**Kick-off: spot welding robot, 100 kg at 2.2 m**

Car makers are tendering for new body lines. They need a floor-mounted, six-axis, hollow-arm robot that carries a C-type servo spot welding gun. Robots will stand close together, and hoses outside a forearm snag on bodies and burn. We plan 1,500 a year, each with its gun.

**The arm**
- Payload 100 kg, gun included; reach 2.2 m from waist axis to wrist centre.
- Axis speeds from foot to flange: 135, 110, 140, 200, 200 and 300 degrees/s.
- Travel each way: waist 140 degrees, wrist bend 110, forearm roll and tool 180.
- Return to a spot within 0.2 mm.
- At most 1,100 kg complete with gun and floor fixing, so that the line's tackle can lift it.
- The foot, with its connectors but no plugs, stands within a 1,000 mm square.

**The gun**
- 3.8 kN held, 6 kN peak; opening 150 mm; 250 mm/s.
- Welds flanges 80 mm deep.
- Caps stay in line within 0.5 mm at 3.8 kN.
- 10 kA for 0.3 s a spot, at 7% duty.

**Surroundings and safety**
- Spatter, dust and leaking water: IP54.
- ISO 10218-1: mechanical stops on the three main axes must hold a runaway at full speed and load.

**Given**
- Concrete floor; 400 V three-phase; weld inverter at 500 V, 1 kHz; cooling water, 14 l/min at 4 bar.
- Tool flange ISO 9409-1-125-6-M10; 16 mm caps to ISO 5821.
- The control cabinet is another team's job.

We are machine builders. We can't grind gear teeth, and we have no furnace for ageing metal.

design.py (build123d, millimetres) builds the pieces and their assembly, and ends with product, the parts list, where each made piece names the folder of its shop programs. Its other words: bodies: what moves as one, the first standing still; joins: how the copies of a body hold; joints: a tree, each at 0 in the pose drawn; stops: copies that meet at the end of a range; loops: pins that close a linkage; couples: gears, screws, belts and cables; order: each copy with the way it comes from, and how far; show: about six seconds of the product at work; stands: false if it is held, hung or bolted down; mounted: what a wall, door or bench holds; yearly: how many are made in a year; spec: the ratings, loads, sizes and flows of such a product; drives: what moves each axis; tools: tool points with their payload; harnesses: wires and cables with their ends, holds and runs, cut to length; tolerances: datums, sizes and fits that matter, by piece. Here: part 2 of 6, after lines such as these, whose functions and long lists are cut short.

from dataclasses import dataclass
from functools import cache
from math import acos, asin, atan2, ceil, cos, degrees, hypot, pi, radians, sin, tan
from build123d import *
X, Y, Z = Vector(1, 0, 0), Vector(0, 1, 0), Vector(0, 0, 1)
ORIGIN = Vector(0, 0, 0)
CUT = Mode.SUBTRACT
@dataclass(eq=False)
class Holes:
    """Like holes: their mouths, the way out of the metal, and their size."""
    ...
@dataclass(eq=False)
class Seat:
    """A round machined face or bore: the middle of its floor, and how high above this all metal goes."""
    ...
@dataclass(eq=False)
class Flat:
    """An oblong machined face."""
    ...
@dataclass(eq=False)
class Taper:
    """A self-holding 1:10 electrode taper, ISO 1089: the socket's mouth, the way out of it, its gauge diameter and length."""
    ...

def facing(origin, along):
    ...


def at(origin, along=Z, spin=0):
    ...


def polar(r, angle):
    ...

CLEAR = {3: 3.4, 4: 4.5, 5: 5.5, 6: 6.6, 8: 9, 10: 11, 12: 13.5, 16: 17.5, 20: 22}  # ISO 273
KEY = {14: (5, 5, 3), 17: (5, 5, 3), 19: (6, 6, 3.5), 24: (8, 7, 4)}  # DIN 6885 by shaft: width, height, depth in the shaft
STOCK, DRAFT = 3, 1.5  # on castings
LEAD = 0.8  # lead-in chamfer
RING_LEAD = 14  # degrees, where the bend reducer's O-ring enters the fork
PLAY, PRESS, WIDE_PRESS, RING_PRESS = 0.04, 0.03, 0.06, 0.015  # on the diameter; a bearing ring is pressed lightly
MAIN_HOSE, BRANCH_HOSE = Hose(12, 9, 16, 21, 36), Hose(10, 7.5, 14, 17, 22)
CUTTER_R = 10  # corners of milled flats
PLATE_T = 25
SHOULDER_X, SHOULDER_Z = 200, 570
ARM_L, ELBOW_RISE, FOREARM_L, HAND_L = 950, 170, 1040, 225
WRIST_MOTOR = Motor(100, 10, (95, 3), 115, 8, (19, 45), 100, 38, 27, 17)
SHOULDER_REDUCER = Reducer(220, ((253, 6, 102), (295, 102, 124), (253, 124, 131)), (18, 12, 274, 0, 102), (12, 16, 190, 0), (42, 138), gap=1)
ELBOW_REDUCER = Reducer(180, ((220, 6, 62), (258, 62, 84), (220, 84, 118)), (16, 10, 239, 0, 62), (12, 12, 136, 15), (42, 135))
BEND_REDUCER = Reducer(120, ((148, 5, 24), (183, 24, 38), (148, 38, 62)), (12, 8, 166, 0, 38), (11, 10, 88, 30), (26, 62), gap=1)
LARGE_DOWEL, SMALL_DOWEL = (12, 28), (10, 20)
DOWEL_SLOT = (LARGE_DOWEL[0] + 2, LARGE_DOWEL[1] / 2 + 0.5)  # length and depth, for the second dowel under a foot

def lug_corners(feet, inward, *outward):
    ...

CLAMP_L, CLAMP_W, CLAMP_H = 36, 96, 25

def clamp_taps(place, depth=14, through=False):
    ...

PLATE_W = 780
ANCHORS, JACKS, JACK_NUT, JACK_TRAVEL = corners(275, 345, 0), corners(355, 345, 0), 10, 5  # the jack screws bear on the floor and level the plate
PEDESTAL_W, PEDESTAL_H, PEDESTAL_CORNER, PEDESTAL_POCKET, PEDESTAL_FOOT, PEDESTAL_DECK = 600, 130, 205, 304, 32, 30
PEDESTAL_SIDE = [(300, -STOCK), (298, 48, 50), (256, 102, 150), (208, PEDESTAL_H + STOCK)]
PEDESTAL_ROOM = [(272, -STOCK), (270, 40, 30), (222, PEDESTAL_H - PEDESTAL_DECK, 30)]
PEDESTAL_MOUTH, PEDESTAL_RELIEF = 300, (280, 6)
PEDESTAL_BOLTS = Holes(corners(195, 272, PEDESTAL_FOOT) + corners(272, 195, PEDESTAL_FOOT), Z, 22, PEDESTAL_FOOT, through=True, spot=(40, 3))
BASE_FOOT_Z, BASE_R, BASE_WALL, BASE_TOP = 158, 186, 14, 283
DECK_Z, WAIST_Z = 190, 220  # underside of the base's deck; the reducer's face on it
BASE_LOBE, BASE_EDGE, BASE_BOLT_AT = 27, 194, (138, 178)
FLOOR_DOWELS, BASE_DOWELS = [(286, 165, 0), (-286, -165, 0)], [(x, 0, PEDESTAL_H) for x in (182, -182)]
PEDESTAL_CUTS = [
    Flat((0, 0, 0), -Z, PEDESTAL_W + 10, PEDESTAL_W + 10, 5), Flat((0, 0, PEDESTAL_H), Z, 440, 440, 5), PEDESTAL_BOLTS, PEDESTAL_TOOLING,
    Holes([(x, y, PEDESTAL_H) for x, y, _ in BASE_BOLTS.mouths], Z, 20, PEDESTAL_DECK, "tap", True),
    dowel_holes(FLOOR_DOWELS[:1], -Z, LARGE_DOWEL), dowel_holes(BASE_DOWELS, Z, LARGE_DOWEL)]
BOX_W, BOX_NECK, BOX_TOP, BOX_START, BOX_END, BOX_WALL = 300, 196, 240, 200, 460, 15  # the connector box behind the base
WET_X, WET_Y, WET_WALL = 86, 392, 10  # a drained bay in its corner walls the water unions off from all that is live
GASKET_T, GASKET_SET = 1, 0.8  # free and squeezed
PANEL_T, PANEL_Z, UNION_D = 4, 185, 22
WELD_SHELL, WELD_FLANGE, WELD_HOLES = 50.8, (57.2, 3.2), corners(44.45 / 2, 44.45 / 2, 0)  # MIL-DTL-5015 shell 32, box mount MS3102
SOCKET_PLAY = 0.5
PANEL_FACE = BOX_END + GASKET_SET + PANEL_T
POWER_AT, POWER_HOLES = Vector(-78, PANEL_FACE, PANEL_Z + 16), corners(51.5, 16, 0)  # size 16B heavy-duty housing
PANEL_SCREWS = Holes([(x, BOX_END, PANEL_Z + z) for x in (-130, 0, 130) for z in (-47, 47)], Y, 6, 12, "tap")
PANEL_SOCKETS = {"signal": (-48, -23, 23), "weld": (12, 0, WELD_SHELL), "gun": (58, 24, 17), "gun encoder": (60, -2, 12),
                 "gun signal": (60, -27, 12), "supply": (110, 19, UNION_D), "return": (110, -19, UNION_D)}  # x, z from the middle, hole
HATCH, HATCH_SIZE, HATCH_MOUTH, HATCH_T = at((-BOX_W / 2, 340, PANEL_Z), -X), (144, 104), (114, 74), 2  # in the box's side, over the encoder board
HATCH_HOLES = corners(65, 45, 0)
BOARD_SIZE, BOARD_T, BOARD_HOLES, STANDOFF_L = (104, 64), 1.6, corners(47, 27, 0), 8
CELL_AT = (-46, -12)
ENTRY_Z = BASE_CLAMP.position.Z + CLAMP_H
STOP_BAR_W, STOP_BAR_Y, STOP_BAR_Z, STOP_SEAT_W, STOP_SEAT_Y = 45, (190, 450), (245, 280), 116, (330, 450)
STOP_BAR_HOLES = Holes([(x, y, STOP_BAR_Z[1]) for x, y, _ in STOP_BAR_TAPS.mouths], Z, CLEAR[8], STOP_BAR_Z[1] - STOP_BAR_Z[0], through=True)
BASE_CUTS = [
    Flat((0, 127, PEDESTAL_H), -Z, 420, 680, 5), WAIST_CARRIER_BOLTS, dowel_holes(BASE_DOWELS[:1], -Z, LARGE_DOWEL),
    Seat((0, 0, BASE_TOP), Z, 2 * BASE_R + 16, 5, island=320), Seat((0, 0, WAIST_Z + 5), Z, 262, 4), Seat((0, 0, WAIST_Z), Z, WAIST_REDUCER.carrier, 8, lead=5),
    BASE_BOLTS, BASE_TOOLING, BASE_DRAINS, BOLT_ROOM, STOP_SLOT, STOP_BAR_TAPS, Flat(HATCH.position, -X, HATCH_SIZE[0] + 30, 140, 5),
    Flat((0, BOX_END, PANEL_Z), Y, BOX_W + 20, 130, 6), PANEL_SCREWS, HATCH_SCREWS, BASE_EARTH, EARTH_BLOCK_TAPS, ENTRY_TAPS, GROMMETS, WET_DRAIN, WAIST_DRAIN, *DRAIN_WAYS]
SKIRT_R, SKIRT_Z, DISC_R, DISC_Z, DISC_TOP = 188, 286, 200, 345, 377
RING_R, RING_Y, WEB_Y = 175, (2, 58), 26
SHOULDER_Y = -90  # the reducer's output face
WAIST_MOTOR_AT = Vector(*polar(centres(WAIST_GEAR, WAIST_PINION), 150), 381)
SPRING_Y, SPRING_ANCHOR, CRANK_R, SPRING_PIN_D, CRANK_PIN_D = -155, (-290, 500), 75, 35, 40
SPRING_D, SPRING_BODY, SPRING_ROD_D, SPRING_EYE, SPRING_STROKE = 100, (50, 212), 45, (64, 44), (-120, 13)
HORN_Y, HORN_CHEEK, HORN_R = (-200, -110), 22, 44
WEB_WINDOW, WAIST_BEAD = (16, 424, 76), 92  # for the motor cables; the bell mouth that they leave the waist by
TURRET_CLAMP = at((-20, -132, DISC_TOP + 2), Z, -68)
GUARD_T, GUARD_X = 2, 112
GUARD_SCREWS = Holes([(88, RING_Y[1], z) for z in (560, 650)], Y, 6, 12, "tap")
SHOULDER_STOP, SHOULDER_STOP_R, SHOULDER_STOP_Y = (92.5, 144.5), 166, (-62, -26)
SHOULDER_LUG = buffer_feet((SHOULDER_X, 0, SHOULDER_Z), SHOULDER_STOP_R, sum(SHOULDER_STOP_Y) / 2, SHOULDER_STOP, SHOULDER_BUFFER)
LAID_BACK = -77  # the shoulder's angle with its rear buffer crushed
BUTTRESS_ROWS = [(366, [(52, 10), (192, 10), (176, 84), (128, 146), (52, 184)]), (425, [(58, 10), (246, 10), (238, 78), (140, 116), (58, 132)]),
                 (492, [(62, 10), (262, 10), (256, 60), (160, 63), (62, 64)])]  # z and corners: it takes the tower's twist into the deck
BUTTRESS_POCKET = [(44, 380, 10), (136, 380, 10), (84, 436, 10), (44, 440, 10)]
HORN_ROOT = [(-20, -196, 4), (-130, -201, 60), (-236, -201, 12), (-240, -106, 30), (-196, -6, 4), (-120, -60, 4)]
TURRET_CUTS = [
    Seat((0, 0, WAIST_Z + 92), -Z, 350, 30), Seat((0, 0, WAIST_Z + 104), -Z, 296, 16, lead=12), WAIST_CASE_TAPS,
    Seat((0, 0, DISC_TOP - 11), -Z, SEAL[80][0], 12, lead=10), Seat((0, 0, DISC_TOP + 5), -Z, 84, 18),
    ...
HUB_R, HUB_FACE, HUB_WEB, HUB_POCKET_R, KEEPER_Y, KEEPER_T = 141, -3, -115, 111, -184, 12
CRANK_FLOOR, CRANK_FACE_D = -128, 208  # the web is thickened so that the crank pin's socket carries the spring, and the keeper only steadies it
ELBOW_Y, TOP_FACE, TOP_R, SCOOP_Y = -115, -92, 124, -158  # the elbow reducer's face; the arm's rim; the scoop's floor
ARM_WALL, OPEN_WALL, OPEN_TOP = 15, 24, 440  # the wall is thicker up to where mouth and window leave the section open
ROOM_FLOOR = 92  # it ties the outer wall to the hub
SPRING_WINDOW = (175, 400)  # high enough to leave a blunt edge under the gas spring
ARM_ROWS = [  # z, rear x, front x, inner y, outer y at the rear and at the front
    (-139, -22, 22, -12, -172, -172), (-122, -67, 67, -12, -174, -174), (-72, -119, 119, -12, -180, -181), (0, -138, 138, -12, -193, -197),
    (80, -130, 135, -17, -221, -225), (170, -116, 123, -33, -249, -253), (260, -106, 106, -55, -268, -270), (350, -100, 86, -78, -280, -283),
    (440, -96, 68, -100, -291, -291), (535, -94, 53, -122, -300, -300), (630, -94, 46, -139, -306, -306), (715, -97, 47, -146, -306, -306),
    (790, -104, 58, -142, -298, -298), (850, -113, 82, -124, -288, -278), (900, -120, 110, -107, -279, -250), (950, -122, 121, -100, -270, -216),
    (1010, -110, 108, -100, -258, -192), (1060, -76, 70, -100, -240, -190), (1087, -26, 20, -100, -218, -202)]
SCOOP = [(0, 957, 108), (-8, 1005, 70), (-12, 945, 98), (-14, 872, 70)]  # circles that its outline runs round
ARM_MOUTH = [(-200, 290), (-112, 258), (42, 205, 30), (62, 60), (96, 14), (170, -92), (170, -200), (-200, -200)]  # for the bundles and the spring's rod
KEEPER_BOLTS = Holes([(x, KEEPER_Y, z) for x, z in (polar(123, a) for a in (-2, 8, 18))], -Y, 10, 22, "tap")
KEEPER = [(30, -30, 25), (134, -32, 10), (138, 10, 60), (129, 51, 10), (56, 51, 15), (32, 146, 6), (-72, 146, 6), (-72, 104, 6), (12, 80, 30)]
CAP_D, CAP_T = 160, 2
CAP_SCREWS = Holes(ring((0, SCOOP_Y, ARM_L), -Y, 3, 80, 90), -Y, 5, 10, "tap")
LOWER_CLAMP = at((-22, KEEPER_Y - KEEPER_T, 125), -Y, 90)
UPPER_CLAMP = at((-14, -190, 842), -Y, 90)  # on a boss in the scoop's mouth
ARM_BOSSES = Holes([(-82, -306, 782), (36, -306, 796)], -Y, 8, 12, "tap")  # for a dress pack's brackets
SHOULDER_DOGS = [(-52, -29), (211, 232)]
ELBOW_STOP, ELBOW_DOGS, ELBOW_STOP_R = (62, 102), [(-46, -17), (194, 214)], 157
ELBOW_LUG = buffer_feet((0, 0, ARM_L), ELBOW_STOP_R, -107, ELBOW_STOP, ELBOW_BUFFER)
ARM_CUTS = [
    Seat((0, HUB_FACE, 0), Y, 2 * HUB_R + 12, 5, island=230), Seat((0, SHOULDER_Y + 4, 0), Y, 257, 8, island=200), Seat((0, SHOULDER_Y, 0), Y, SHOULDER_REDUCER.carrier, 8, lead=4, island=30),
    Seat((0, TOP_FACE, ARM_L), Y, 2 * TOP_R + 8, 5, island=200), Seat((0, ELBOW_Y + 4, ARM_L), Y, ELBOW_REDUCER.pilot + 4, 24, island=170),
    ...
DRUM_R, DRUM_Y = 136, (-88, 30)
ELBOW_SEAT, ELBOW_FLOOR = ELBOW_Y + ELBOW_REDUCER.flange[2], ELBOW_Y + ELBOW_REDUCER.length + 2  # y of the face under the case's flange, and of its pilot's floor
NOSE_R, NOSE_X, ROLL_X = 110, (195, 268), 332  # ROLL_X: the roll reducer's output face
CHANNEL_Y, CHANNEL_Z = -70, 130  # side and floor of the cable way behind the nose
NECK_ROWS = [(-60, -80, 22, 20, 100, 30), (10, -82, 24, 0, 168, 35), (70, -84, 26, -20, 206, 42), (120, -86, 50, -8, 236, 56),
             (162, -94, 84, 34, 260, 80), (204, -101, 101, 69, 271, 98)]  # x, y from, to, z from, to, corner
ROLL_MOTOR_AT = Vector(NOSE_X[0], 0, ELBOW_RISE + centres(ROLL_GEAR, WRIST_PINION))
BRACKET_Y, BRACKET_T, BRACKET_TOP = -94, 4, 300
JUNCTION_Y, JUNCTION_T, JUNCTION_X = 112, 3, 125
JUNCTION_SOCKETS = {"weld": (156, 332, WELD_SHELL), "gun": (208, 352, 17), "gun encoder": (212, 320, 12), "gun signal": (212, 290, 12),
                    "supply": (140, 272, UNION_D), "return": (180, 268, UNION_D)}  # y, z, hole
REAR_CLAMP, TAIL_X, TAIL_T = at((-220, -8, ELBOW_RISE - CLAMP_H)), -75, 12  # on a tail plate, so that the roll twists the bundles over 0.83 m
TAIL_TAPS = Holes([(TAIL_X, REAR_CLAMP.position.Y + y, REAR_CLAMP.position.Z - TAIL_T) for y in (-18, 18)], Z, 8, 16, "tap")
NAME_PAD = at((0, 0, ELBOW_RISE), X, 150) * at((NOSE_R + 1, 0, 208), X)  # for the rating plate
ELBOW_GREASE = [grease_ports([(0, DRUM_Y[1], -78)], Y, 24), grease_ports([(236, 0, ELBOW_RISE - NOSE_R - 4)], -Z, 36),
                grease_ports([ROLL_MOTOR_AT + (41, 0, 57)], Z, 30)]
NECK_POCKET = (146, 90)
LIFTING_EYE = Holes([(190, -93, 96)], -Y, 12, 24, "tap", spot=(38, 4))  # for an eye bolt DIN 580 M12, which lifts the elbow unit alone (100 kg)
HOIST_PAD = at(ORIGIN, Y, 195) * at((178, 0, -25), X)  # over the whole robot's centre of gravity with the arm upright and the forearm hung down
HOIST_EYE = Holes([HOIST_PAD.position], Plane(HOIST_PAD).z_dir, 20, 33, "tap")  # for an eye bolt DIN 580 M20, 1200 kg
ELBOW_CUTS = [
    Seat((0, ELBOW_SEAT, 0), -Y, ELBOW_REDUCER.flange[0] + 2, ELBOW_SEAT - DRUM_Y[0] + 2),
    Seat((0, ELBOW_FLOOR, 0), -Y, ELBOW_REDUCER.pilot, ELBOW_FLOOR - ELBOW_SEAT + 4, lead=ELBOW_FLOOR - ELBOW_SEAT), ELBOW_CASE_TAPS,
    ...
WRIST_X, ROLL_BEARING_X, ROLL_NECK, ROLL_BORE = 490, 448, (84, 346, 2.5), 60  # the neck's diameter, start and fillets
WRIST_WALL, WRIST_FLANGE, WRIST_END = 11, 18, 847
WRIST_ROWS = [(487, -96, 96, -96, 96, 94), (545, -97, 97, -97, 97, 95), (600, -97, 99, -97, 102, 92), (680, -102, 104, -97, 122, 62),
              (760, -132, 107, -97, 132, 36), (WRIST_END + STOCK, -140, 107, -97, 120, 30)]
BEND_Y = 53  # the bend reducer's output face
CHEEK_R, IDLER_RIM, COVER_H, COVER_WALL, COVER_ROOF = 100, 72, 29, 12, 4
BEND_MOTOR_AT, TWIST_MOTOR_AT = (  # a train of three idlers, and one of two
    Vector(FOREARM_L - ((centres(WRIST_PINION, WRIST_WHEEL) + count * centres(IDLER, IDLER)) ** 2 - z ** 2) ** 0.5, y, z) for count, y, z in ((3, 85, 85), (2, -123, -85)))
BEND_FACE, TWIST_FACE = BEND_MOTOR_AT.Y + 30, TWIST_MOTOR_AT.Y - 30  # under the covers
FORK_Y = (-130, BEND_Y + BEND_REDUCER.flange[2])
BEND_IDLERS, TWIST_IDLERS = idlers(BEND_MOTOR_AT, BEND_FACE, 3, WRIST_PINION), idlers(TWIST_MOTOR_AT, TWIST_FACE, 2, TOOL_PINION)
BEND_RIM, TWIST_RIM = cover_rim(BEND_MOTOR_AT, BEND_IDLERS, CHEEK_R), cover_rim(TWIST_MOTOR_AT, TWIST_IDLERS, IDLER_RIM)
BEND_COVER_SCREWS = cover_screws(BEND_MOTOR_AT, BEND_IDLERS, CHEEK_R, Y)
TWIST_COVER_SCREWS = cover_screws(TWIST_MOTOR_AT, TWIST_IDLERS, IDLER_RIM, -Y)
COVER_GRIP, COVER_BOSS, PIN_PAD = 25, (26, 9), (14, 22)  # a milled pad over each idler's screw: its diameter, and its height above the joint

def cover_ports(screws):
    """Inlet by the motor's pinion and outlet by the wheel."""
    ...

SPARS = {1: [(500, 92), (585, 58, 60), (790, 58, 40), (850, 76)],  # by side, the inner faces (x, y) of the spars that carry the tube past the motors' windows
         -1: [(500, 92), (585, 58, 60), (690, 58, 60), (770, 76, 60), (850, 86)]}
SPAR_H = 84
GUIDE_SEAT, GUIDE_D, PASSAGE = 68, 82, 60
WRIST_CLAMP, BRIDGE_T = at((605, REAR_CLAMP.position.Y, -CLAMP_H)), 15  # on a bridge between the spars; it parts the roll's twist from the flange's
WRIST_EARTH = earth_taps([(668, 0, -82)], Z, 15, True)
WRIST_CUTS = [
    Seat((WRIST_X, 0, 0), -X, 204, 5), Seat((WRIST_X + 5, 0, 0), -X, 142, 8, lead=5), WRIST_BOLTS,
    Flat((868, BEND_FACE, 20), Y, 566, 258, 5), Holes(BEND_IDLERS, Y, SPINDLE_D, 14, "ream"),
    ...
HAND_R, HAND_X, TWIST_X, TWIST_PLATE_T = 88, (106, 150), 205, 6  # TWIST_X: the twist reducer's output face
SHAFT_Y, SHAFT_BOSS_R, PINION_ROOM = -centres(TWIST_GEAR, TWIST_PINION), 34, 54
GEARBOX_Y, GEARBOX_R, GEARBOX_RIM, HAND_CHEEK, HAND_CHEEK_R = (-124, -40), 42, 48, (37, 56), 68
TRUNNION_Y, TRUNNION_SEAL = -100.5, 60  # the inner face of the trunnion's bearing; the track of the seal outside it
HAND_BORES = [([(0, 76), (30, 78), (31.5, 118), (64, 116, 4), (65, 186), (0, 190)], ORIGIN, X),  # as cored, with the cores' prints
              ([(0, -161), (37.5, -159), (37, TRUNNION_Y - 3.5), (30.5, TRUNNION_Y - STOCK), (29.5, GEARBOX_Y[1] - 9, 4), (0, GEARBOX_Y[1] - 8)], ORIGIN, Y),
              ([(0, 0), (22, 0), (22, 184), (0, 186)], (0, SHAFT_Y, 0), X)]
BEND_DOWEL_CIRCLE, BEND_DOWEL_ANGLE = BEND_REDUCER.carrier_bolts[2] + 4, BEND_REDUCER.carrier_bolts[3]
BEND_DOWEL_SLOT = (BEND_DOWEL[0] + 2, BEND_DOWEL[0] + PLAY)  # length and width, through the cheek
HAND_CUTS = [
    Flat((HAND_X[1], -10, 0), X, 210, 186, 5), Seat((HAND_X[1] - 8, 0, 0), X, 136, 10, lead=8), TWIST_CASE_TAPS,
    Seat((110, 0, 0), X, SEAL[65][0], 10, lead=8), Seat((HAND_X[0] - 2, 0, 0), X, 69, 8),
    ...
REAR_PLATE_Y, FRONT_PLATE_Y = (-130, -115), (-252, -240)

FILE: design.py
TERMINAL = [(-222, -205, 6), (-195, -218, 12), (-143, -218, 20), (-143, -188, 10), (-112, -188, 4), (-112, -146, 4), (-190, -146, 20), (-222, -165, 6)]
TERMINAL_BOLTS, BAR_BOLTS = [(-126, y) for y in (-157, -177)], [(-126, y) for y in (-210, -230)]
HOLDER_Y, HOLDER_Z, HOLDER_X = (-205, -165), (-315, -180), (-32, 42)
HOLDER = [(-32, -180, 4), (-32, -315, 10), (42, -315, 20), (42, -205, 20), (68, -150, 20), (68, -20, 4), (46, -20, 4), (46, -180, 7.5)]
CAP_SIZE = (16, 20, 12, 10)  # ISO 5821: diameter, length, the taper's mouth and depth
MANIFOLD_AT, MANIFOLD, GALLERIES = Vector(74, REAR_PLATE_Y[0], 170), (60, 96, 30), (-15, 15)  # supply on the left, return on the right
HOLDER_PORT_Z = (-279, -253)
GUN_CLAMP, GUN_TIE = at((-25, REAR_PLATE_Y[1], 165), Y, -90), at((-172, FRONT_PLATE_Y[0], 174), -Y, -15)


def ports(mouths, out, hose=BRANCH_HOSE, depth=9, spot=None):
    """Fine threads for push-in fittings."""
    return Holes(mouths, out, hose.thread, depth, "tap", spot=spot, fine=1.5)


TRANSFORMER_PORTS = ports([(x, FRONT_PLATE_Y[1], z) for x, z in ((-62, 112), (-106, 130))], -Y)


# ---------------------------------------------------------------- sketches and features
def across(axis, level):
    """The plane square to an axis, whose sketch coordinates are the other two in their order."""
    return {"x": Plane.YZ.offset(level), "y": Plane.XZ.offset(-level), "z": Plane.XY.offset(level)}[axis]


def outline(points):
    """A sketch through corners (u, v) or (u, v, radius)."""
    with BuildSketch() as sketch:
        with BuildLine():
            FilletPolyline([p[:2] for p in points], radius=[p[2] if len(p) > 2 else 0 for p in points], close=True)
        make_face()
    return sketch.sketch


def oblong(u, v, radius=0):
    return outline([(u[0], v[0], radius), (u[1], v[0], radius), (u[1], v[1], radius), (u[0], v[1], radius)])


def square(width, radius):
    return oblong((-width / 2, width / 2), (-width / 2, width / 2), radius)


def wrapped(circles, inset=0):
    """A sketch whose edge runs anticlockwise round circles (u, v, radius); a negative radius is a hollow."""
    circles = [(u, v, r - inset) for u, v, r in circles]
    spans = []
    for (u0, v0, r0), (u1, v1, r1) in zip(circles, circles[1:] + circles[:1]):
        side = degrees(atan2(v1 - v0, u1 - u0) + asin((r0 - r1) / hypot(u1 - u0, v1 - v0))) - 90
        spans.append((Vector(u0, v0) + polar(r0, side), Vector(u1, v1) + polar(r1, side)))
    with BuildSketch() as sketch:
        with BuildLine():
            for (start, end), (following, _) in zip(spans, spans[1:] + spans[:1]):
                Line(start, end)
                if (following - end).length > 0.001:
                    TangentArc(end, following, tangent=end - start)
        make_face()
    return sketch.sketch


def pierced(blank, holes):
    """A sketch with round holes (u, v, diameter)."""
    with BuildSketch() as sketch:
        add(blank)
        for u, v, d in holes:
            with Locations((u, v)):
                Circle(d / 2, mode=CUT)
    return sketch.sketch


def disc(d, u=0, v=0):
    with BuildSketch() as sketch:
        with Locations((u, v)):
            Circle(d / 2)
    return sketch.sketch


def hexagon(flats):
    with BuildSketch() as sketch:
        RegularPolygon(flats / 2, 6, major_radius=False)
    return sketch.sketch


def slab(sketch, axis, start, end, mode=Mode.ADD, taper=0):
    way = {"x": X, "y": Y, "z": Z}[axis] * (1 if end > start else -1)
    face = (across(axis, start) * sketch).face()
    return extrude(face if face.normal_at().dot(way) > 0 else -face, abs(end - start), taper=taper, mode=mode)


def turn(profile, origin=ORIGIN, along=Z, mode=Mode.ADD, arc=(0, 360)):
    """Revolves corners (radius, height) or (radius, height, rounding)."""
    return revolve((at(origin, along, arc[0]) * (Plane.XZ * outline(profile))).face(), Axis(origin, along), arc[1] - arc[0], mode=mode)


def rod(d, origin, along, length, mode=Mode.ADD):
    return extrude(facing(origin, along) * disc(d), length, dir=along, mode=mode)


def sleeve(bore, d, start, end):
    return [(bore / 2, start), (d / 2, start), (d / 2, end), (bore / 2, end)]


def hole_profile(holes):
    d, depth = holes.pilot
    r, over = holes.d / 2, 0.5 if holes.through else 0
    mouth = [(r + 0.5, 0), (r, -0.5)] if holes.kind == "ream" else [(r, 0)]
    top = [(0, holes.spot[1]), (holes.spot[0] / 2, holes.spot[1]), (holes.spot[0] / 2, 0)] if holes.spot else [(0, 0)]
    pilot = [(d / 2, -holes.depth), (d / 2, -depth)] if depth > holes.depth else []
    return top + mouth + [(r, -holes.depth - over)] + pilot + [(0, -depth - (over or d / 2 / tan(radians(holes.point / 2))))]


def seat_profile(seat):
    r, island = seat.d / 2, seat.island / 2
    wall = [(r, seat.lead - LEAD), (r + LEAD, seat.lead), (r + LEAD, seat.height)] if seat.lead else [(r, seat.height)]
    return [(island, 0), (r, 0), *wall, (island, seat.height)]


def machine(*cuts):
    """Cuts flats, seats and holes in the piece that is being built."""
    for cut in cuts:
        if isinstance(cut, Flat):
            sketch = oblong((-cut.length / 2, cut.length / 2), (-cut.width / 2, cut.width / 2), CUTTER_R)
            extrude(facing(cut.floor, cut.out) * sketch, cut.height, dir=cut.out, mode=CUT)
        elif isinstance(cut, Seat):
            turn(seat_profile(cut), cut.floor, cut.out, CUT)
        elif isinstance(cut, Taper):
            machine(cut.drilled)
            turn([(0, 0), (cut.d / 2, 0), (cut.small / 2, -cut.length), (0, -cut.length)], cut.mouth, cut.out, CUT)
        else:
            hole = turned(hole_profile(cut))
            add([at(mouth, cut.out) * hole for mouth in cut.mouths], mode=CUT)


def machined(blank, cuts):
    with BuildPart() as piece:
        add(blank)
        machine(*cuts)
    return piece.part


def turned(profile, *cuts):
    with BuildPart() as piece:
        turn(profile)
        machine(*cuts)
    return piece.part


def undercut(profile, recess):
    with BuildPart() as piece:
        turn(profile)
        turn(recess, mode=CUT)
    return piece.part


def plate(sketch, axis, start, end, *cuts):
    with BuildPart() as piece:
        slab(sketch, axis, start, end)
        machine(*cuts)
    return piece.part


def soft_slab(sketch, axis, start, end, radius):
    """A cast lump with rounded edges on both its faces."""
    with BuildPart() as lump:
        slab(sketch, axis, start, end)
        ends = lump.faces().sort_by({"x": Axis.X, "y": Axis.Y, "z": Axis.Z}[axis])
        fillet(ends[0].edges() + ends[-1].edges(), radius)
    return lump.part


def lofted(sections):
    with BuildPart() as body:
        loft(sections)
    return body.part


def trunk(rows, wall=0):
    """A smooth body along x through rounded oblongs."""
    return lofted([across("x", x) * oblong((y0 + wall, y1 - wall), (z0 + wall, z1 - wall), r - wall) for x, y0, y1, z0, z1, r in rows])


def angle_sheet(place, t, foot, leg, span):
    """Sheet with one square bend of radius t along y. The foot lies on z = 0 up to x = 0; the leg's sketch (height, y) stands beyond the bend."""
    with BuildPart() as sheet:
        extrude(place * foot, t, dir=place.z_dir)
        bend = place * (Plane.YZ * oblong(span, (0, t)))
        revolve(bend.face(), Axis(place.from_local_coords((0, 0, 2 * t)), -place.y_dir), 90)
        extrude(place * (Plane((2 * t, 0, 2 * t), x_dir=Z, z_dir=-X) * leg), t, dir=-place.x_dir)
    return sheet.part


BACKLASH = 0.05  # of the module, off each tooth: the flanks stay as hobbed, and a pair keeps some play after the quench has moved it


def flank(module, teeth):
    """Radius and half angle of a 20 degree involute tooth at its root, and at three places on its working flank."""
    pitch_r = module * teeth / 2
    base, root, tip = pitch_r * cos(radians(20)), pitch_r - 1.25 * module, pitch_r + module
    involute = lambda r: tan(acos(base / r)) - acos(base / r)
    half = lambda r: degrees((pi / 2 - BACKLASH) / teeth + involute(pitch_r) - involute(max(r, base)))
    low = max(base, root)
    return [(r, half(r)) for r in (root, low, (low + tip) / 2, tip)]


@cache
def toothed(gear):
    root, *curve = flank(gear.module, gear.teeth)
    step = 360 / gear.teeth
    with BuildLine(mode=Mode.PRIVATE) as tooth:
        for side in (-1, 1):
            ThreePointArc([polar(r, side * a) for r, a in curve])
            if curve[0][0] > root[0]:
                Line(polar(root[0], side * root[1]), polar(curve[0][0], side * root[1]))
        Polyline(polar(gear.tip, -curve[2][1]), (gear.tip + 1, 0), polar(gear.tip, curve[2][1]))
        Line(polar(*root), polar(root[0], step - root[1]))
    return Wire([edge.rotate(Axis.Z, k * step) for k in range(gear.teeth) for edge in tooth.edges()])


def hob(gear, start):
    slab(Face(Wire.make_circle(gear.tip + 2), [toothed(gear)]), "z", start, start + gear.width, CUT)


def keyway_reach(shaft):
    _, height, sunk = KEY[shaft]
    return shaft / 2 + height - sunk + 0.3


def keyway(shaft, start, end):
    slab(oblong((0, keyway_reach(shaft)), (-KEY[shaft][0] / 2, KEY[shaft][0] / 2)), "z", start, end, CUT)


def key_outline(shaft, start, end, play=0):
    r = KEY[shaft][0] / 2
    return wrapped([(0, start + r, r), (0, end - r, r)], play / 2)


def fitted_key(shaft, start, end):
    _, height, sunk = KEY[shaft]
    slab(key_outline(shaft, start, end, PLAY / 2), "x", shaft / 2 - sunk, shaft / 2 - sunk + height)


# ---------------------------------------------------------------- castings
def dome(side):
    """A square body with this side profile."""
    profile = outline(side + [(-p[0], *p[1:]) for p in reversed(side)])
    with BuildPart() as body:
        slab(profile, "x", -PEDESTAL_W, PEDESTAL_W)
        slab(profile, "y", -PEDESTAL_W, PEDESTAL_W, Mode.INTERSECT)
    return body.part


def dowel_slot(mouth):
    """It points at the other dowel of the pair, so that only its flanks locate."""
    x, y, z = mouth
    with BuildSketch(across("z", z)) as sketch:
        with Locations((x, y)):
            SlotOverall(DOWEL_SLOT[0], LARGE_DOWEL[0], rotation=degrees(atan2(y, x)))
    return sketch.sketch


def slotted(blank, mouth):
    with BuildPart() as foot:
        add(blank)
        extrude(dowel_slot(mouth), DOWEL_SLOT[1], dir=Z, mode=CUT)
    return foot.part


def pedestal_casting():
    far, tip = PEDESTAL_W, (PEDESTAL_W / 2 + PEDESTAL_CORNER) * cos(radians(45))
    pocket = plate(outline([(tip + 1, -10), (far, -10), (far, 140), (PEDESTAL_POCKET - 14, 140), (PEDESTAL_POCKET, PEDESTAL_FOOT + 1, 5), (tip - 1, PEDESTAL_FOOT + 1, 4)]), "y", -far / 2, far / 2)
    wall = plate(outline([(PEDESTAL_POCKET - 22, -10), (far, -10), (far, 140), (PEDESTAL_POCKET - 42, 140)]), "y", -far / 2, far / 2)
    with BuildPart() as room:
        add(dome(PEDESTAL_ROOM))
        with PolarLocations(0, 4, 45):
            add(wall, mode=CUT)
    with BuildPart() as casting:
        add(dome(PEDESTAL_SIDE))
        with PolarLocations(0, 4, 45):
            add(pocket, mode=CUT)
        add(room.part, mode=CUT)
        turn([(0, 90), (PEDESTAL_MOUTH / 2 + 1, 90), (PEDESTAL_MOUTH / 2 - 1, 140), (0, 140)], mode=CUT)
        width, height = PEDESTAL_RELIEF
        for axis in "xy":
            slab(outline([(-width / 2 - 8, -STOCK), (width / 2 + 8, -STOCK), (width / 2, height), (-width / 2, height)]), axis, -far, far, CUT)
    return casting.part


def make_pedestal():
    return slotted(machined(pedestal_casting(), PEDESTAL_CUTS), FLOOR_DOWELS[1])


def base_casting():
    low, inner, (a, b), hatch = PEDESTAL_H - STOCK, BASE_R - BASE_WALL, BASE_BOLT_AT, HATCH.position.Y
    quarter = [(BASE_EDGE + 40, 85, -40), (b, a, BASE_LOBE), (a, b, BASE_LOBE), (85, BASE_EDGE + 40, -40)]
    foot = [(*tuple(Vector(u, v).rotate(Axis.Z, 90 * k))[:2], r) for k in range(4) for u, v, r in quarter]
    box = lambda half: [(-half, low), (half, low), (half - 3, BOX_TOP + 2, 8), (3 - half, BOX_TOP + 2, 8)]
    with BuildPart() as casting:
        slab(wrapped(foot), "z", low, BASE_FOOT_Z + 1, taper=DRAFT)
        turn([(0, BASE_FOOT_Z), (BASE_EDGE - 1.5, BASE_FOOT_Z), (BASE_R + 1, BASE_FOOT_Z + 12, 20), (BASE_R - 2, BASE_TOP + STOCK), (0, BASE_TOP + STOCK)])
        slab(outline(box(BOX_W / 2)), "y", BOX_START, BOX_END + STOCK)
        slab(outline(box(BOX_NECK / 2)), "y", 100, BOX_START)
        turn([(180, BASE_FOOT_Z), (BASE_R + 5, BASE_FOOT_Z), (BASE_R + 2, BASE_TOP - 2), (180, BASE_TOP - 2)], arc=(-104, -76))  # pad for the zero mark
        slab(oblong((-STOP_SEAT_W / 2, STOP_SEAT_W / 2), STOP_SEAT_Y, 8), "z", BOX_TOP, STOP_BAR_Z[1], taper=DRAFT)
        slab(oblong((STOCK - STOP_BAR_W / 2, STOP_BAR_W / 2 - STOCK), (STOP_BAR_Z[0] + STOCK, BASE_TOP + 10), 3), "y", *STOP_SEAT_Y, CUT)
        slab(oblong((hatch - HATCH_SIZE[0] / 2 - 4, hatch + HATCH_SIZE[0] / 2 + 4), (low, BOX_TOP)), "x", 8 - BOX_W / 2, -BOX_W / 2 - STOCK)
        turn([(0, low), (inner - 2, low), (inner - 4, DECK_Z - 2, 6), (62, DECK_Z - 2, 10), (60, WAIST_Z + STOCK), (110, WAIST_Z + STOCK), (111, WAIST_Z + 7), (127, WAIST_Z + 7),
              (129, WAIST_Z + 1), (inner - 2, WAIST_Z + 1, 6), (inner, BASE_TOP + STOCK), (0, BASE_TOP + STOCK)], mode=CUT)
        slab(oblong((BOX_WALL - BOX_W / 2, BOX_W / 2 - BOX_WALL), (PEDESTAL_H + BOX_WALL, BOX_TOP - BOX_WALL), 8), "y", BOX_START + BOX_WALL, BOX_END + STOCK, CUT)
        slab(oblong((WET_X - WET_WALL, BOX_W / 2 - 6), (PEDESTAL_H + 6, BOX_TOP - 6)), "y", WET_Y - WET_WALL, BOX_END + STOCK)
        slab(oblong((WET_X, BOX_W / 2 - BOX_WALL), (PEDESTAL_H + BOX_WALL, BOX_TOP - BOX_WALL), 8), "y", WET_Y, BOX_END + STOCK, CUT)
        slab(oblong((-80, 80), (PEDESTAL_H + BOX_WALL - 3, DECK_Z), 8), "y", 130, BOX_START, CUT)  # cable way under the deck
        slab(oblong((-45, 45), (ENTRY_Z - 17, ENTRY_Z + 17), 12), "y", BOX_START - 5, BOX_START + 2 * BOX_WALL, CUT)
        extrude(HATCH * Pos(0, 0, STOCK) * oblong(*((-size / 2, size / 2) for size in HATCH_MOUTH), 6), 30, dir=X, mode=CUT)
    return casting.part


def make_base():
    return slotted(machined(base_casting(), BASE_CUTS), BASE_DOWELS[1])


def turret_casting():
    ax, az = SPRING_ANCHOR
    mx, my, mz = WAIST_MOTOR_AT
    hub = Vector(SHOULDER_X, 0, SHOULDER_Z)
    web = wrapped([(-55, 366, 12), (176, 366, 12), (SHOULDER_X, SHOULDER_Z, RING_R - 8)])
    horn = wrapped([(ax, az, HORN_R), (ax + 8, az - 45, 36), (-290, 322, -72), (-190, 335, 15), (-88, 335, 15), (-84, 368, 10), (-100, 430, -40), (-190, 420, 20), (-224, 464, -20)])
    with BuildPart() as casting:
        turn([(0, SKIRT_Z), (SKIRT_R - 1, SKIRT_Z, 3), (SKIRT_R + 1, DISC_Z - 6, 5), (DISC_R, DISC_Z), (DISC_R - 1, DISC_TOP, 8), (0, DISC_TOP)])
        turn([(180, 296), (DISC_R - 3, 296, 3), (DISC_R - 2, 322, 3), (180, 330)], arc=(-58, -25))  # pad for the zero mark
        turn([(180, 290), (192, 290), (192.5, 284), (DISC_R + 1, 284), (DISC_R + 2, 318, 4), (180, 330)], arc=(-22, 22))
        turn([(193, 300), (194, 250), (225, 250, 4), (226, 306, 8), (193, 324)], arc=(-5, 5))  # dog for the stop bar
        add(soft_slab(oblong((mx - 72, mx + 72), (my - 72, my + 72), 24), "z", 306, mz + STOCK, 3))
        turn([(0, RING_Y[0]), (RING_R, RING_Y[0], 6), (RING_R, RING_Y[1] - 1, 14), (156, RING_Y[1] - 1), (153, RING_Y[1] + STOCK), (0, RING_Y[1] + STOCK)], hub, Y)
        add(soft_slab(web, "y", WEB_Y, RING_Y[1] - 2, 6))
        add(soft_slab(wrapped([(95, 366, 10), (178, 366, 12), (262, 440, 30), (110, 450, 10)]), "y", RING_Y[0] + 3, WEB_Y + 14, 6))  # the ring's foot
        add(lofted([across("z", z) * outline([(*p, 10) for p in row]) for z, row in BUTTRESS_ROWS]))
        slab(outline(BUTTRESS_POCKET), "x", 34, 128, CUT, taper=4)
        slab(outline(lug_corners(SHOULDER_LUG, 20, 40, 50) + [(50, 366)]), "y", SHOULDER_STOP_Y[0] - 2, RING_Y[0] + 8)
        turn([(156, RING_Y[0] + 4), (156, RING_Y[0] - 9), (RING_R - 4, RING_Y[0] - 9, 2), (RING_R - 3, RING_Y[0] + 4)], hub, Y, arc=(34, 42))  # tab for the zero mark
        add(soft_slab(outline(HORN_ROOT), "z", 316, DISC_TOP + 1, 3))
        add(soft_slab(horn, "y", HORN_Y[0] - 2, HORN_Y[1], 5))
        slab(oblong((-218, -160), (SPRING_Y - 20, SPRING_Y + 18), 16), "z", 310, 392, CUT, taper=3)  # cores the horn's root out
        slab(oblong((ax - 60, ax + 70), (az - 42, az + 60), 10), "y", HORN_Y[0] + HORN_CHEEK + STOCK, HORN_Y[1] - HORN_CHEEK - STOCK, CUT)
        extrude(TURRET_CLAMP * oblong((-22, 22), (-52, 52), 6), -12)
        rod(WEB_WINDOW[2], (WEB_WINDOW[0], 0, WEB_WINDOW[1]), Y, 70, CUT)
        turn([(0, SKIRT_Z), (172, SKIRT_Z), (171, WAIST_Z + 89), (145, WAIST_Z + 89), (145, WAIST_Z + 101), (149, WAIST_Z + 105), (149, DISC_TOP - 21, 5),
              (39, DISC_TOP - 21), (39, DISC_TOP), (0, DISC_TOP)], mode=CUT)
        turn([(0, -70), (158, -70), (157, RING_Y[0] + 1), (151, RING_Y[0] + 1), (150, SHOULDER_Y + 121), (123.5, SHOULDER_Y + 121), (123.5, SHOULDER_Y + 131), (52, SHOULDER_Y + 131), (52, 70), (0, 70)], hub, Y, CUT)
        rod(68, (mx, my, mz - 56), Z, 60, CUT)
        turn([(0, DISC_TOP - 1), (WAIST_BEAD / 2 + 3, DISC_TOP - 1), (WAIST_BEAD / 2 + 3, DISC_TOP + 54, 8), (0, DISC_TOP + 54)], mode=CUT)
    return casting.part


def make_turret():
    return machined(turret_casting(), TURRET_CUTS)


def arm_section(z, rear, front, inner, outer_rear, outer_front, wall=0):
    """Crisp outer corners and soft inner ones; both sides are crowned at the parting, x = 0."""
    rear, front, inner, outer_rear, outer_front = rear + wall, front - wall, inner - wall, outer_rear + wall, outer_front + wall
    lean, soft, crisp = tan(radians(2)), min(36 - wall, 0.6 * front), 10
    crown = (outer_rear * front - outer_front * rear) / (front - rear) - lean * (front - rear) / 2
    return across("z", z) * outline([(rear, outer_rear, crisp), (0, crown, 100), (front, outer_front, crisp), (front, inner - lean * front, soft),
                                     (0, inner, 100), (rear, inner + lean * rear, soft)])


@cache
def arm_skin():
    with BuildPart() as lug:
        turn([(120, -170), (132, -124), (141, -90, 2), (179, -90, 2), (186, -170)], (0, 0, ARM_L), Y, arc=ELBOW_STOP)
        slab(outline(lug_corners(ELBOW_LUG, 42, 40, 40)), "y", -80, -180, Mode.INTERSECT)
    with BuildPart() as skin:
        add(lofted([arm_section(*row) for row in ARM_ROWS]))
        turn([(0, HUB_FACE + STOCK), (HUB_R, HUB_FACE + STOCK), (HUB_R, -100, 40), (HUB_R - 8, HUB_WEB - 1), (0, HUB_WEB - 1)], ORIGIN, Y)
        turn([(0, TOP_FACE + STOCK), (TOP_R, TOP_FACE + STOCK), (TOP_R + 1, -140, 40), (TOP_R - 14, -170), (0, -170)], (0, 0, ARM_L), Y)
        add(lug.part)
        turn([(HUB_R + 1, 2), (HUB_R + 1, SHOULDER_STOP_Y[0] - 4, 8), (175, -90), (175, 2)], ORIGIN, Y, CUT, (SHOULDER_DOGS[0][1], SHOULDER_DOGS[1][0]))  # the buffers' track
        for arc in SHOULDER_DOGS:
            turn([(135, SHOULDER_STOP_Y[0] - 12), (188, SHOULDER_STOP_Y[0], 5), (188, SHOULDER_STOP_Y[1], 5), (135, SHOULDER_STOP_Y[1] + 6)], ORIGIN, Y, arc=arc)
    return skin.part

def lower_arm_casting():
    x, y, z = UPPER_CLAMP.position
    anchor = Vector(SPRING_ANCHOR[0] - SHOULDER_X, SPRING_Y, SPRING_ANCHOR[1] - SHOULDER_Z).rotate(Axis.Y, -LAID_BACK)
    with BuildPart() as room:
        add(lofted([arm_section(*row, OPEN_WALL if row[0] <= OPEN_TOP else ARM_WALL) for row in ARM_ROWS if 80 <= row[0] <= 900]))
        rod(2 * HUB_R + 6, ORIGIN, -Y, -HUB_WEB + STOCK, CUT)
        slab(oblong((0, HUB_R), (0, ROOM_FLOOR)), "y", 0, -330, CUT)
        rod(2 * TOP_R - 4, (0, 0, ARM_L), -Y, -SCOOP_Y + STOCK, CUT)
    with BuildPart() as casting:
        add(arm_skin())
        add(room.part, mode=CUT)
        for mouth in ARM_BOSSES.mouths:
            turn([(0, 0), (10, 0, 2), (13, 20), (0, 20)], mouth, Y)
        slab(wrapped(SCOOP), "y", SCOOP_Y - STOCK, -330, CUT)
        slab(oblong((x - CLAMP_W / 2, x + CLAMP_W / 2), (z - CLAMP_L / 2, z + CLAMP_L / 2), 6), "y", -138, y)
        slab(outline(ARM_MOUTH), "y", HUB_WEB - STOCK, -330, CUT)
        slab(oblong((SPRING_Y - 56, SPRING_Y + 56), SPRING_WINDOW, 50), "x", -160, -60, CUT)  # room for the gas spring with the arm laid back
        rod(SPRING_D + 8, anchor, (Vector(CRANK_R, SPRING_Y, 0) - anchor).normalized(), SPRING_BODY[1], CUT)
        turn(sleeve(36, 2 * HUB_POCKET_R + 6, HUB_WEB, CRANK_FLOOR + 1), ORIGIN, Y)
        rod(2 * HUB_POCKET_R, (0, CRANK_FLOOR + 1, 0), -Y, 200, CUT)
        turn(sleeve(36, CRANK_FACE_D, CRANK_FLOOR + 1, CRANK_FLOOR - STOCK), ORIGIN, Y)
        for centre, face, reducer, r in ((ORIGIN, SHOULDER_Y, SHOULDER_REDUCER, 129.5), ((0, 0, ARM_L), ELBOW_Y, ELBOW_REDUCER, ELBOW_REDUCER.pilot / 2 - 1)):
            pilot = reducer.carrier / 2 - STOCK
            turn([(0, face - 5), (18, face - 5), (22, face + STOCK), (pilot, face + STOCK), (pilot, face + 7), (r, face + 7), (r, face + 95), (0, face + 95)], centre, Y, CUT)
    return casting.part


def make_lower_arm():
    return machined(lower_arm_casting(), ARM_CUTS)


def elbow_housing_casting():
    rear, front = NOSE_X[0] - STOCK, NOSE_X[1] + STOCK
    bore, motor_z, (_, cy, cz) = (0, 0, ELBOW_RISE), ROLL_MOTOR_AT.Z, REAR_CLAMP.position
    rim, pilot = ELBOW_REDUCER.flange[0] / 2 + 1 - STOCK, ELBOW_REDUCER.pilot / 2 - STOCK
    with BuildPart() as casting:
        add(trunk(NECK_ROWS))
        slab(oblong((CHANNEL_Y, 150), (CHANNEL_Z, 350), 12), "x", -100, rear, CUT)
        turn([(0, DRUM_Y[0]), (DRUM_R, DRUM_Y[0], 3), (DRUM_R - 2, DRUM_Y[1] - 1, 16), (DRUM_R - 20, DRUM_Y[1] - 1), (DRUM_R - 22, DRUM_Y[1] + STOCK),
              (0, DRUM_Y[1] + STOCK)], ORIGIN, Y)
        turn([(0, rear), (NOSE_R - 3, rear, 10), (NOSE_R, front), (0, front)], bore, X)
        add(soft_slab(oblong((-57, 57), (motor_z - 70, motor_z + 57), 20), "x", rear, NOSE_X[1] - 8, 4))
        for arc in ELBOW_DOGS:
            turn([(120, -8), (133, -8), (172, -72, 8), (172, -120, 6), (143, -120, 4), (143, -87), (120, -87)], ORIGIN, Y, arc=arc)
        slab(wrapped([(62, 160, 13), (118, 176, 13)]), "y", BRACKET_Y - STOCK, CHANNEL_Y)
        slab(oblong((206, 254), (ELBOW_RISE - 30, ELBOW_RISE + 30), 8), "y", 90, JUNCTION_Y)
        slab(oblong((TAIL_X - 21, TAIL_X + 21), (cy - 50, cy + 32), 6), "z", 70, cz - TAIL_T)
        extrude(HOIST_PAD * oblong((-25, 25), (-50, 30), 8), 50, dir=-HOIST_EYE.out)
        extrude(NAME_PAD * oblong((-22, 22), (-14, 14), 3), 14, dir=-Plane(NAME_PAD).z_dir)
        rod(34, Vector(LIFTING_EYE.mouths[0]) - Y * STOCK, Y, 50)
        rod(26, ELBOW_GREASE[1].mouths[0], Z, 15)
        turn([(0, -100), (rim, -100), (rim, ELBOW_SEAT - STOCK), (pilot, ELBOW_SEAT - STOCK), (pilot, ELBOW_FLOOR + STOCK, 2), (52, ELBOW_FLOOR + STOCK), (52, 40), (0, 40)], ORIGIN, Y, CUT)
        turn([(0, rear), (31.5, rear), (31.5, 218), (81, 218, 4), (82, front), (0, front)], bore, X, CUT)
        rod(52, (rear, 0, motor_z), X, 56, CUT)
        turn([(0, -62), (23, -62, 12), (26, 120), (0, 120)], (NECK_POCKET[0], 0, NECK_POCKET[1]), Y, CUT)
    return casting.part


def make_elbow_housing():
    return machined(elbow_housing_casting(), ELBOW_CUTS)


def wrist_body_casting():
    (bx, by, bz), (tx, ty, tz) = BEND_MOTOR_AT, TWIST_MOTOR_AT
    with BuildPart() as room:
        add(trunk(WRIST_ROWS, WRIST_WALL))
        slab(oblong((-150, 150), (-150, 150)), "x", WRIST_X + WRIST_FLANGE, WRIST_END - 12, Mode.INTERSECT)
        for side, spar in SPARS.items():
            slab(outline([(x, side * y, *r) for x, y, *r in [*spar, (850, 140), (500, 140)]]), "z", -SPAR_H / 2, SPAR_H / 2, CUT)
    with BuildPart() as casting:
        add(trunk(WRIST_ROWS))
        add(room.part, mode=CUT)
        slab(outline([(bx - 75, 29, 24), (bx + 98, 29, 40), (bx + 98, 170), (bx - 95, 170)]), "y", -150, by - STOCK, CUT)  # the bend motor's window
        slab(outline([(tx - 92, -170), (tx + 55, -170), (tx + 55, -31, 10), (tx - 92, -31, 28)]), "y", ty + STOCK, 150, CUT)  # the twist motor's
        slab(outline([(tx - 92, -170), (tx - 50, -170), (tx - 50, -31, 10), (tx - 92, -31, 28)]), "y", -150, 0, CUT)
        slab(wrapped(BEND_RIM, -0.5), "y", FORK_Y[1], BEND_FACE + STOCK, taper=DRAFT)
        slab(wrapped(TWIST_RIM, -0.5), "y", FORK_Y[0], TWIST_FACE - STOCK, taper=DRAFT)
        slab(oblong((bx - 52, bx + 52), (bz - 52, bz + 52), 12), "y", by - STOCK, FORK_Y[1])
        slab(oblong((tx - 52, tx + 52), (tz - 52, tz + 80), 12), "y", ty + STOCK, FORK_Y[0])  # this pad runs on into the spar, and backs the whole milled face
        rod(BEND_REDUCER.flange[0] + 7, (FOREARM_L, FORK_Y[1], 0), -Y, STOCK)
        extrude(WRIST_CLAMP * oblong((-CLAMP_L / 2, CLAMP_L / 2), (-65, 80)), -BRIDGE_T)
        rod(22, WRIST_EARTH.mouths[0], -Z, 10)
        rod(110, (WRIST_X - STOCK, 0, 0), X, 30, CUT)
        rod(GUIDE_SEAT - 2 * STOCK, (WRIST_END - 20, 0, 0), X, 30, CUT)
        rod(BEND_REDUCER.pilot - 2 * STOCK, (FOREARM_L, 70, 0), Y, 60, CUT)
        rod(62, (FOREARM_L, FORK_Y[0], 0), -Y, 50, CUT)
        rod(WRIST_MOTOR.pilot[0] - 2 * STOCK, (bx, by - 10, bz), Y, 50, CUT)
        rod(WRIST_MOTOR.pilot[0] - 2 * STOCK, (tx, ty + 10, tz), -Y, 50, CUT)
    return casting.part


def make_wrist_body():
    r = BEND_REDUCER.pilot / 2
    with BuildPart() as body:
        add(machined(wrist_body_casting(), WRIST_CUTS))
        turn([(r - LEAD, 0), (r + LEAD, 0), (r - LEAD, 2 * LEAD / tan(radians(RING_LEAD)))], (FOREARM_L, FORK_Y[1], 0), Y, CUT)
    return body.part


def pin_pads(screws):
    return [Seat(p + screws.out * PIN_PAD[1], -screws.out, 18, STOCK) for p in (BEND_IDLERS if screws.out.Y > 0 else TWIST_IDLERS)]


def cover_casting(rim, face, side):
    with BuildPart() as hollow:
        slab(wrapped(rim, COVER_WALL), "y", face - side * STOCK, face + side * (COVER_H - COVER_ROOF), taper=2)
        fillet(hollow.faces().sort_by(Axis(ORIGIN, Y * side))[-1].edges(), 2.5)
    screws = BEND_COVER_SCREWS if side > 0 else TWIST_COVER_SCREWS
    with BuildPart() as casting:
        slab(wrapped(rim), "y", face - side * STOCK, face + side * COVER_H, taper=2)
        fillet(casting.faces().sort_by(Axis(ORIGIN, Y * side))[-1].edges(), 7)
        add(hollow.part, mode=CUT)
        for pad in pin_pads(screws):
            turn([(0, -2), (PIN_PAD[0] / 2, -2), (PIN_PAD[0] / 2 + 1, 4), (0, 4)], pad.floor, screws.out)
        for mouth in cover_ports(screws).mouths:
            turn([(0, 1), (COVER_BOSS[0] / 2, 1), (COVER_BOSS[0] / 2 - 2, COVER_BOSS[1], 2), (0, COVER_BOSS[1])], mouth, -Y * side)
    return casting.part


def cover_cuts(screws):
    face = screws.mouths[0].Y
    return [Flat((870, face, 0), -screws.out, 560, 310, 5),
            Holes([p + screws.out * COVER_GRIP for p in screws.mouths], screws.out, CLEAR[5], COVER_GRIP + STOCK, through=True, spot=(12, COVER_H - COVER_GRIP + 1)),
            cover_ports(screws), *pin_pads(screws)]


def make_bend_cover():
    return machined(cover_casting(BEND_RIM, BEND_FACE, 1), cover_cuts(BEND_COVER_SCREWS))


def make_twist_cover():
    return machined(cover_casting(TWIST_RIM, TWIST_FACE, -1), cover_cuts(TWIST_COVER_SCREWS))


def hand_outline():
    return wrapped([(0, 0, HAND_R), (SHAFT_Y, 0, SHAFT_BOSS_R)])


def crowned(start, end, height):
    """A wall's section (u, z), with a degree of draft both ways from the parting at z = 0."""
    lean = height * tan(radians(1))
    return outline([(start, 0), (start + lean, -height), (end - lean, -height), (end, 0), (end - lean, height), (start + lean, height)])


def bend_housing_casting():
    rear, front = HAND_X[0], HAND_X[1] + STOCK
    inner, outer = HAND_CHEEK
    reach = HAND_CHEEK_R + 2
    plan = lambda lean: outline([(-reach, inner + lean), (125, inner + lean), (125, 74 - lean), (104, 74 - lean), (79, outer + STOCK - lean), (-reach, outer + STOCK - lean)])
    with BuildPart() as cheek:
        loft([across("z", z) * plan(abs(z) * tan(radians(DRAFT))) for z in (-reach, 0, reach)], ruled=True)
        slab(wrapped([(0, 0, HAND_CHEEK_R), (rear + 8, -44, 4), (rear + 8, 44, 4)]), "y", 0, 80, Mode.INTERSECT)
    with BuildPart() as casting:
        slab(hand_outline(), "x", rear - 1, front + 1)
        fillet(casting.faces().sort_by(Axis.X)[0].edges(), 7)
        slab(crowned(rear, front, HAND_R + 2), "y", -120, 120, Mode.INTERSECT)
        add(cheek.part)
        turn([(0, GEARBOX_Y[0] - STOCK - 1), (GEARBOX_RIM, GEARBOX_Y[0] - STOCK + 0.5), (GEARBOX_RIM, TRUNNION_Y + 4, 4), (GEARBOX_R, TRUNNION_Y + 14, 4),
              (GEARBOX_R, GEARBOX_Y[1] - 1.5, 8), (0, GEARBOX_Y[1])], ORIGIN, Y)
        rod(2 * SHAFT_BOSS_R - 4, (0, SHAFT_Y, 0), X, rear + 8)
        for bore in HAND_BORES:
            turn(*bore, CUT)
    return casting.part


def bend_dowel_slot(wider=0):
    """It points at the carrier's pilot, so that only its flanks locate."""
    with BuildSketch(facing((0, BEND_Y, 0), Y)) as sketch:
        with PolarLocations(BEND_DOWEL_CIRCLE / 2, 1, BEND_DOWEL_ANGLE):
            SlotOverall(*(size + wider for size in BEND_DOWEL_SLOT))
    return sketch.sketch


def make_bend_housing():
    blank = machined(bend_housing_casting(), HAND_CUTS)
    with BuildPart() as housing:
        add(blank)
        extrude(bend_dowel_slot(), BEND_Y - HAND_CHEEK[0], dir=-Y, mode=CUT)
        extrude(bend_dowel_slot(2 * LEAD), -LEAD, taper=45, mode=CUT)
    return housing.part


# ---------------------------------------------------------------- plates, covers and brackets
FLOOR_HOLES = [Holes([(x, y, PLATE_T) for x, y, _ in PEDESTAL_BOLTS.mouths + JACKS], Z, 20, PLATE_T, "tap", True),
               Holes([(x, y, PLATE_T) for x, y, _ in ANCHORS], Z, CLEAR[20], PLATE_T, through=True),
               Holes([(x, y, PLATE_T) for x, y, _ in FLOOR_DOWELS], Z, LARGE_DOWEL[0], PLATE_T, "ream", True)]


def floor_plate_flat():
    return oblong((-PLATE_W / 2, PLATE_W / 2), (-PLATE_W / 2, PLATE_W / 2), 5)


def make_floor_plate():
    return plate(floor_plate_flat(), "z", 0, PLATE_T, *FLOOR_HOLES)


POWER_SCREWS = Holes([POWER_AT + (x, 0, z) for x, z, _ in POWER_HOLES], Y, 4, PANEL_T, "tap", True)
PANEL_WELD_SCREWS = Holes([(PANEL_SOCKETS["weld"][0] + x, PANEL_FACE, PANEL_Z + PANEL_SOCKETS["weld"][1] + z) for x, z, _ in WELD_HOLES], Y, 4, PANEL_T, "tap", True)
JUNCTION_WELD_SCREWS = Holes([Vector(JUNCTION_X + JUNCTION_T, *JUNCTION_SOCKETS["weld"][:2]) + (0, y, z) for y, z, _ in WELD_HOLES], X, 4, JUNCTION_T, "tap", True)


def windowed(blank, u, v, size, radius):
    with BuildSketch() as flat:
        add(blank)
        with Locations((u, v)):
            RectangleRounded(*size, radius, mode=CUT)
    return flat.sketch


def panel_blank():
    return pierced(oblong((4 - BOX_W / 2, BOX_W / 2 - 4), (PEDESTAL_H + 1, BOX_TOP - 1), 6), [(x, z, CLEAR[6]) for x, _, z in PANEL_SCREWS.mouths])


def panel_flat():
    return pierced(windowed(panel_blank(), POWER_AT.X, POWER_AT.Z, (82, 35), 2), [(x, PANEL_Z + z, d + SOCKET_PLAY) for x, z, d in PANEL_SOCKETS.values()])


def panel_gasket_flat():
    flat, side = panel_blank(), BOX_W / 2 - BOX_WALL
    for left, right in ((-side, WET_X - WET_WALL), (WET_X, side)):
        flat = windowed(flat, (left + right) / 2, PANEL_Z, (right - left, BOX_TOP - PEDESTAL_H - 2 * BOX_WALL), 8)
    return flat


def make_panel_gasket():
    return plate(panel_gasket_flat(), "y", BOX_END, BOX_END + GASKET_T)


def make_connector_panel():
    return plate(panel_flat(), "y", PANEL_FACE - PANEL_T, PANEL_FACE, POWER_SCREWS, PANEL_WELD_SCREWS)


def hatch_flat():
    w, h = HATCH_SIZE
    return pierced(oblong((-w / 2, w / 2), (-h / 2, h / 2), 6), [(x, y, CLEAR[5]) for x, y, _ in HATCH_HOLES])


def hatch_gasket_flat():
    return windowed(hatch_flat(), 0, 0, HATCH_MOUTH, 6)


def make_hatch_gasket():
    return plate(hatch_gasket_flat(), "z", 0, GASKET_T)


STANDOFF_HOLES = Holes([(x, y, HATCH_T) for x, y, _ in BOARD_HOLES], Z, 4.2, HATCH_T, through=True)


def make_battery_hatch():
    return plate(hatch_flat(), "z", 0, HATCH_T, STANDOFF_HOLES)


def make_encoder_board():
    w, h = BOARD_SIZE
    pegs = [(CELL_AT[0] + x, CELL_AT[1] + y, 2.6) for x, y in ((2.75, 6), (49.25, -6))]  # of the AA cell holder
    return plate(pierced(oblong((-w / 2, w / 2), (-h / 2, h / 2)), [(x, y, 3.2) for x, y, _ in BOARD_HOLES] + pegs), "z", 0, BOARD_T)


KEEPER_HOLES = [Holes([(CRANK_R, KEEPER_Y - KEEPER_T, 0)], -Y, 25, KEEPER_T, "ream", True), clamp_taps(LOWER_CLAMP, KEEPER_T, True),
                Holes([(x, KEEPER_Y - KEEPER_T, z) for x, _, z in KEEPER_BOLTS.mouths], -Y, CLEAR[10], KEEPER_T, through=True)]


def make_keeper():
    return plate(outline(KEEPER), "y", KEEPER_Y, KEEPER_Y - KEEPER_T, *KEEPER_HOLES)


def make_stop_bar():
    return plate(oblong((-STOP_BAR_W / 2, STOP_BAR_W / 2), STOP_BAR_Z), "y", *STOP_BAR_Y, STOP_BAR_HOLES)


TAIL_HOLES = [clamp_taps(Location(), TAIL_T, True), Holes([Vector(p) + Z * TAIL_T - REAR_CLAMP.position for p in TAIL_TAPS.mouths], Z, CLEAR[8], TAIL_T, through=True)]


def tail_plate_flat():
    """About the rear clamp's foot."""
    half = [(-CLAMP_L / 2, -CLAMP_W / 2, 4), (CLAMP_L / 2, -CLAMP_W / 2, 10), (CLAMP_L, -30, 10), (TAIL_X - REAR_CLAMP.position.X + 20, -30, 6)]
    return outline(half + [(x, -y, r) for x, y, r in reversed(half)])


def make_tail_plate():
    return plate(tail_plate_flat(), "z", -TAIL_T, 0, *TAIL_HOLES)


def elbow_cap_flat():
    return pierced(disc(CAP_D), [(0, 0, 32)] + [(p.X, p.Z - ARM_L, CLEAR[5]) for p in CAP_SCREWS.mouths])


def make_elbow_cap():
    return plate(elbow_cap_flat(), "z", 0, CAP_T)


def motor_guard_sheet():
    """Its plane, thickness, foot, leg and the span of the bend."""
    x0, span = GUARD_X - 2 * GUARD_T, (-680, -540)
    foot = pierced(outline([(0, span[0]), (0, span[1]), (-32, span[1], 5), (-32, span[0] + 14, 5)]), [(x - x0, -z, CLEAR[6]) for x, _, z in GUARD_SCREWS.mouths])
    leg = outline([(0, span[1]), (225, span[1], 10), (225, -612, 30), (160, -662, 80), (60, span[0], 80), (0, span[0])])
    return Plane((x0, RING_Y[1], 0), x_dir=X, z_dir=Y), GUARD_T, foot, leg, span


def make_motor_guard():
    return angle_sheet(*motor_guard_sheet())
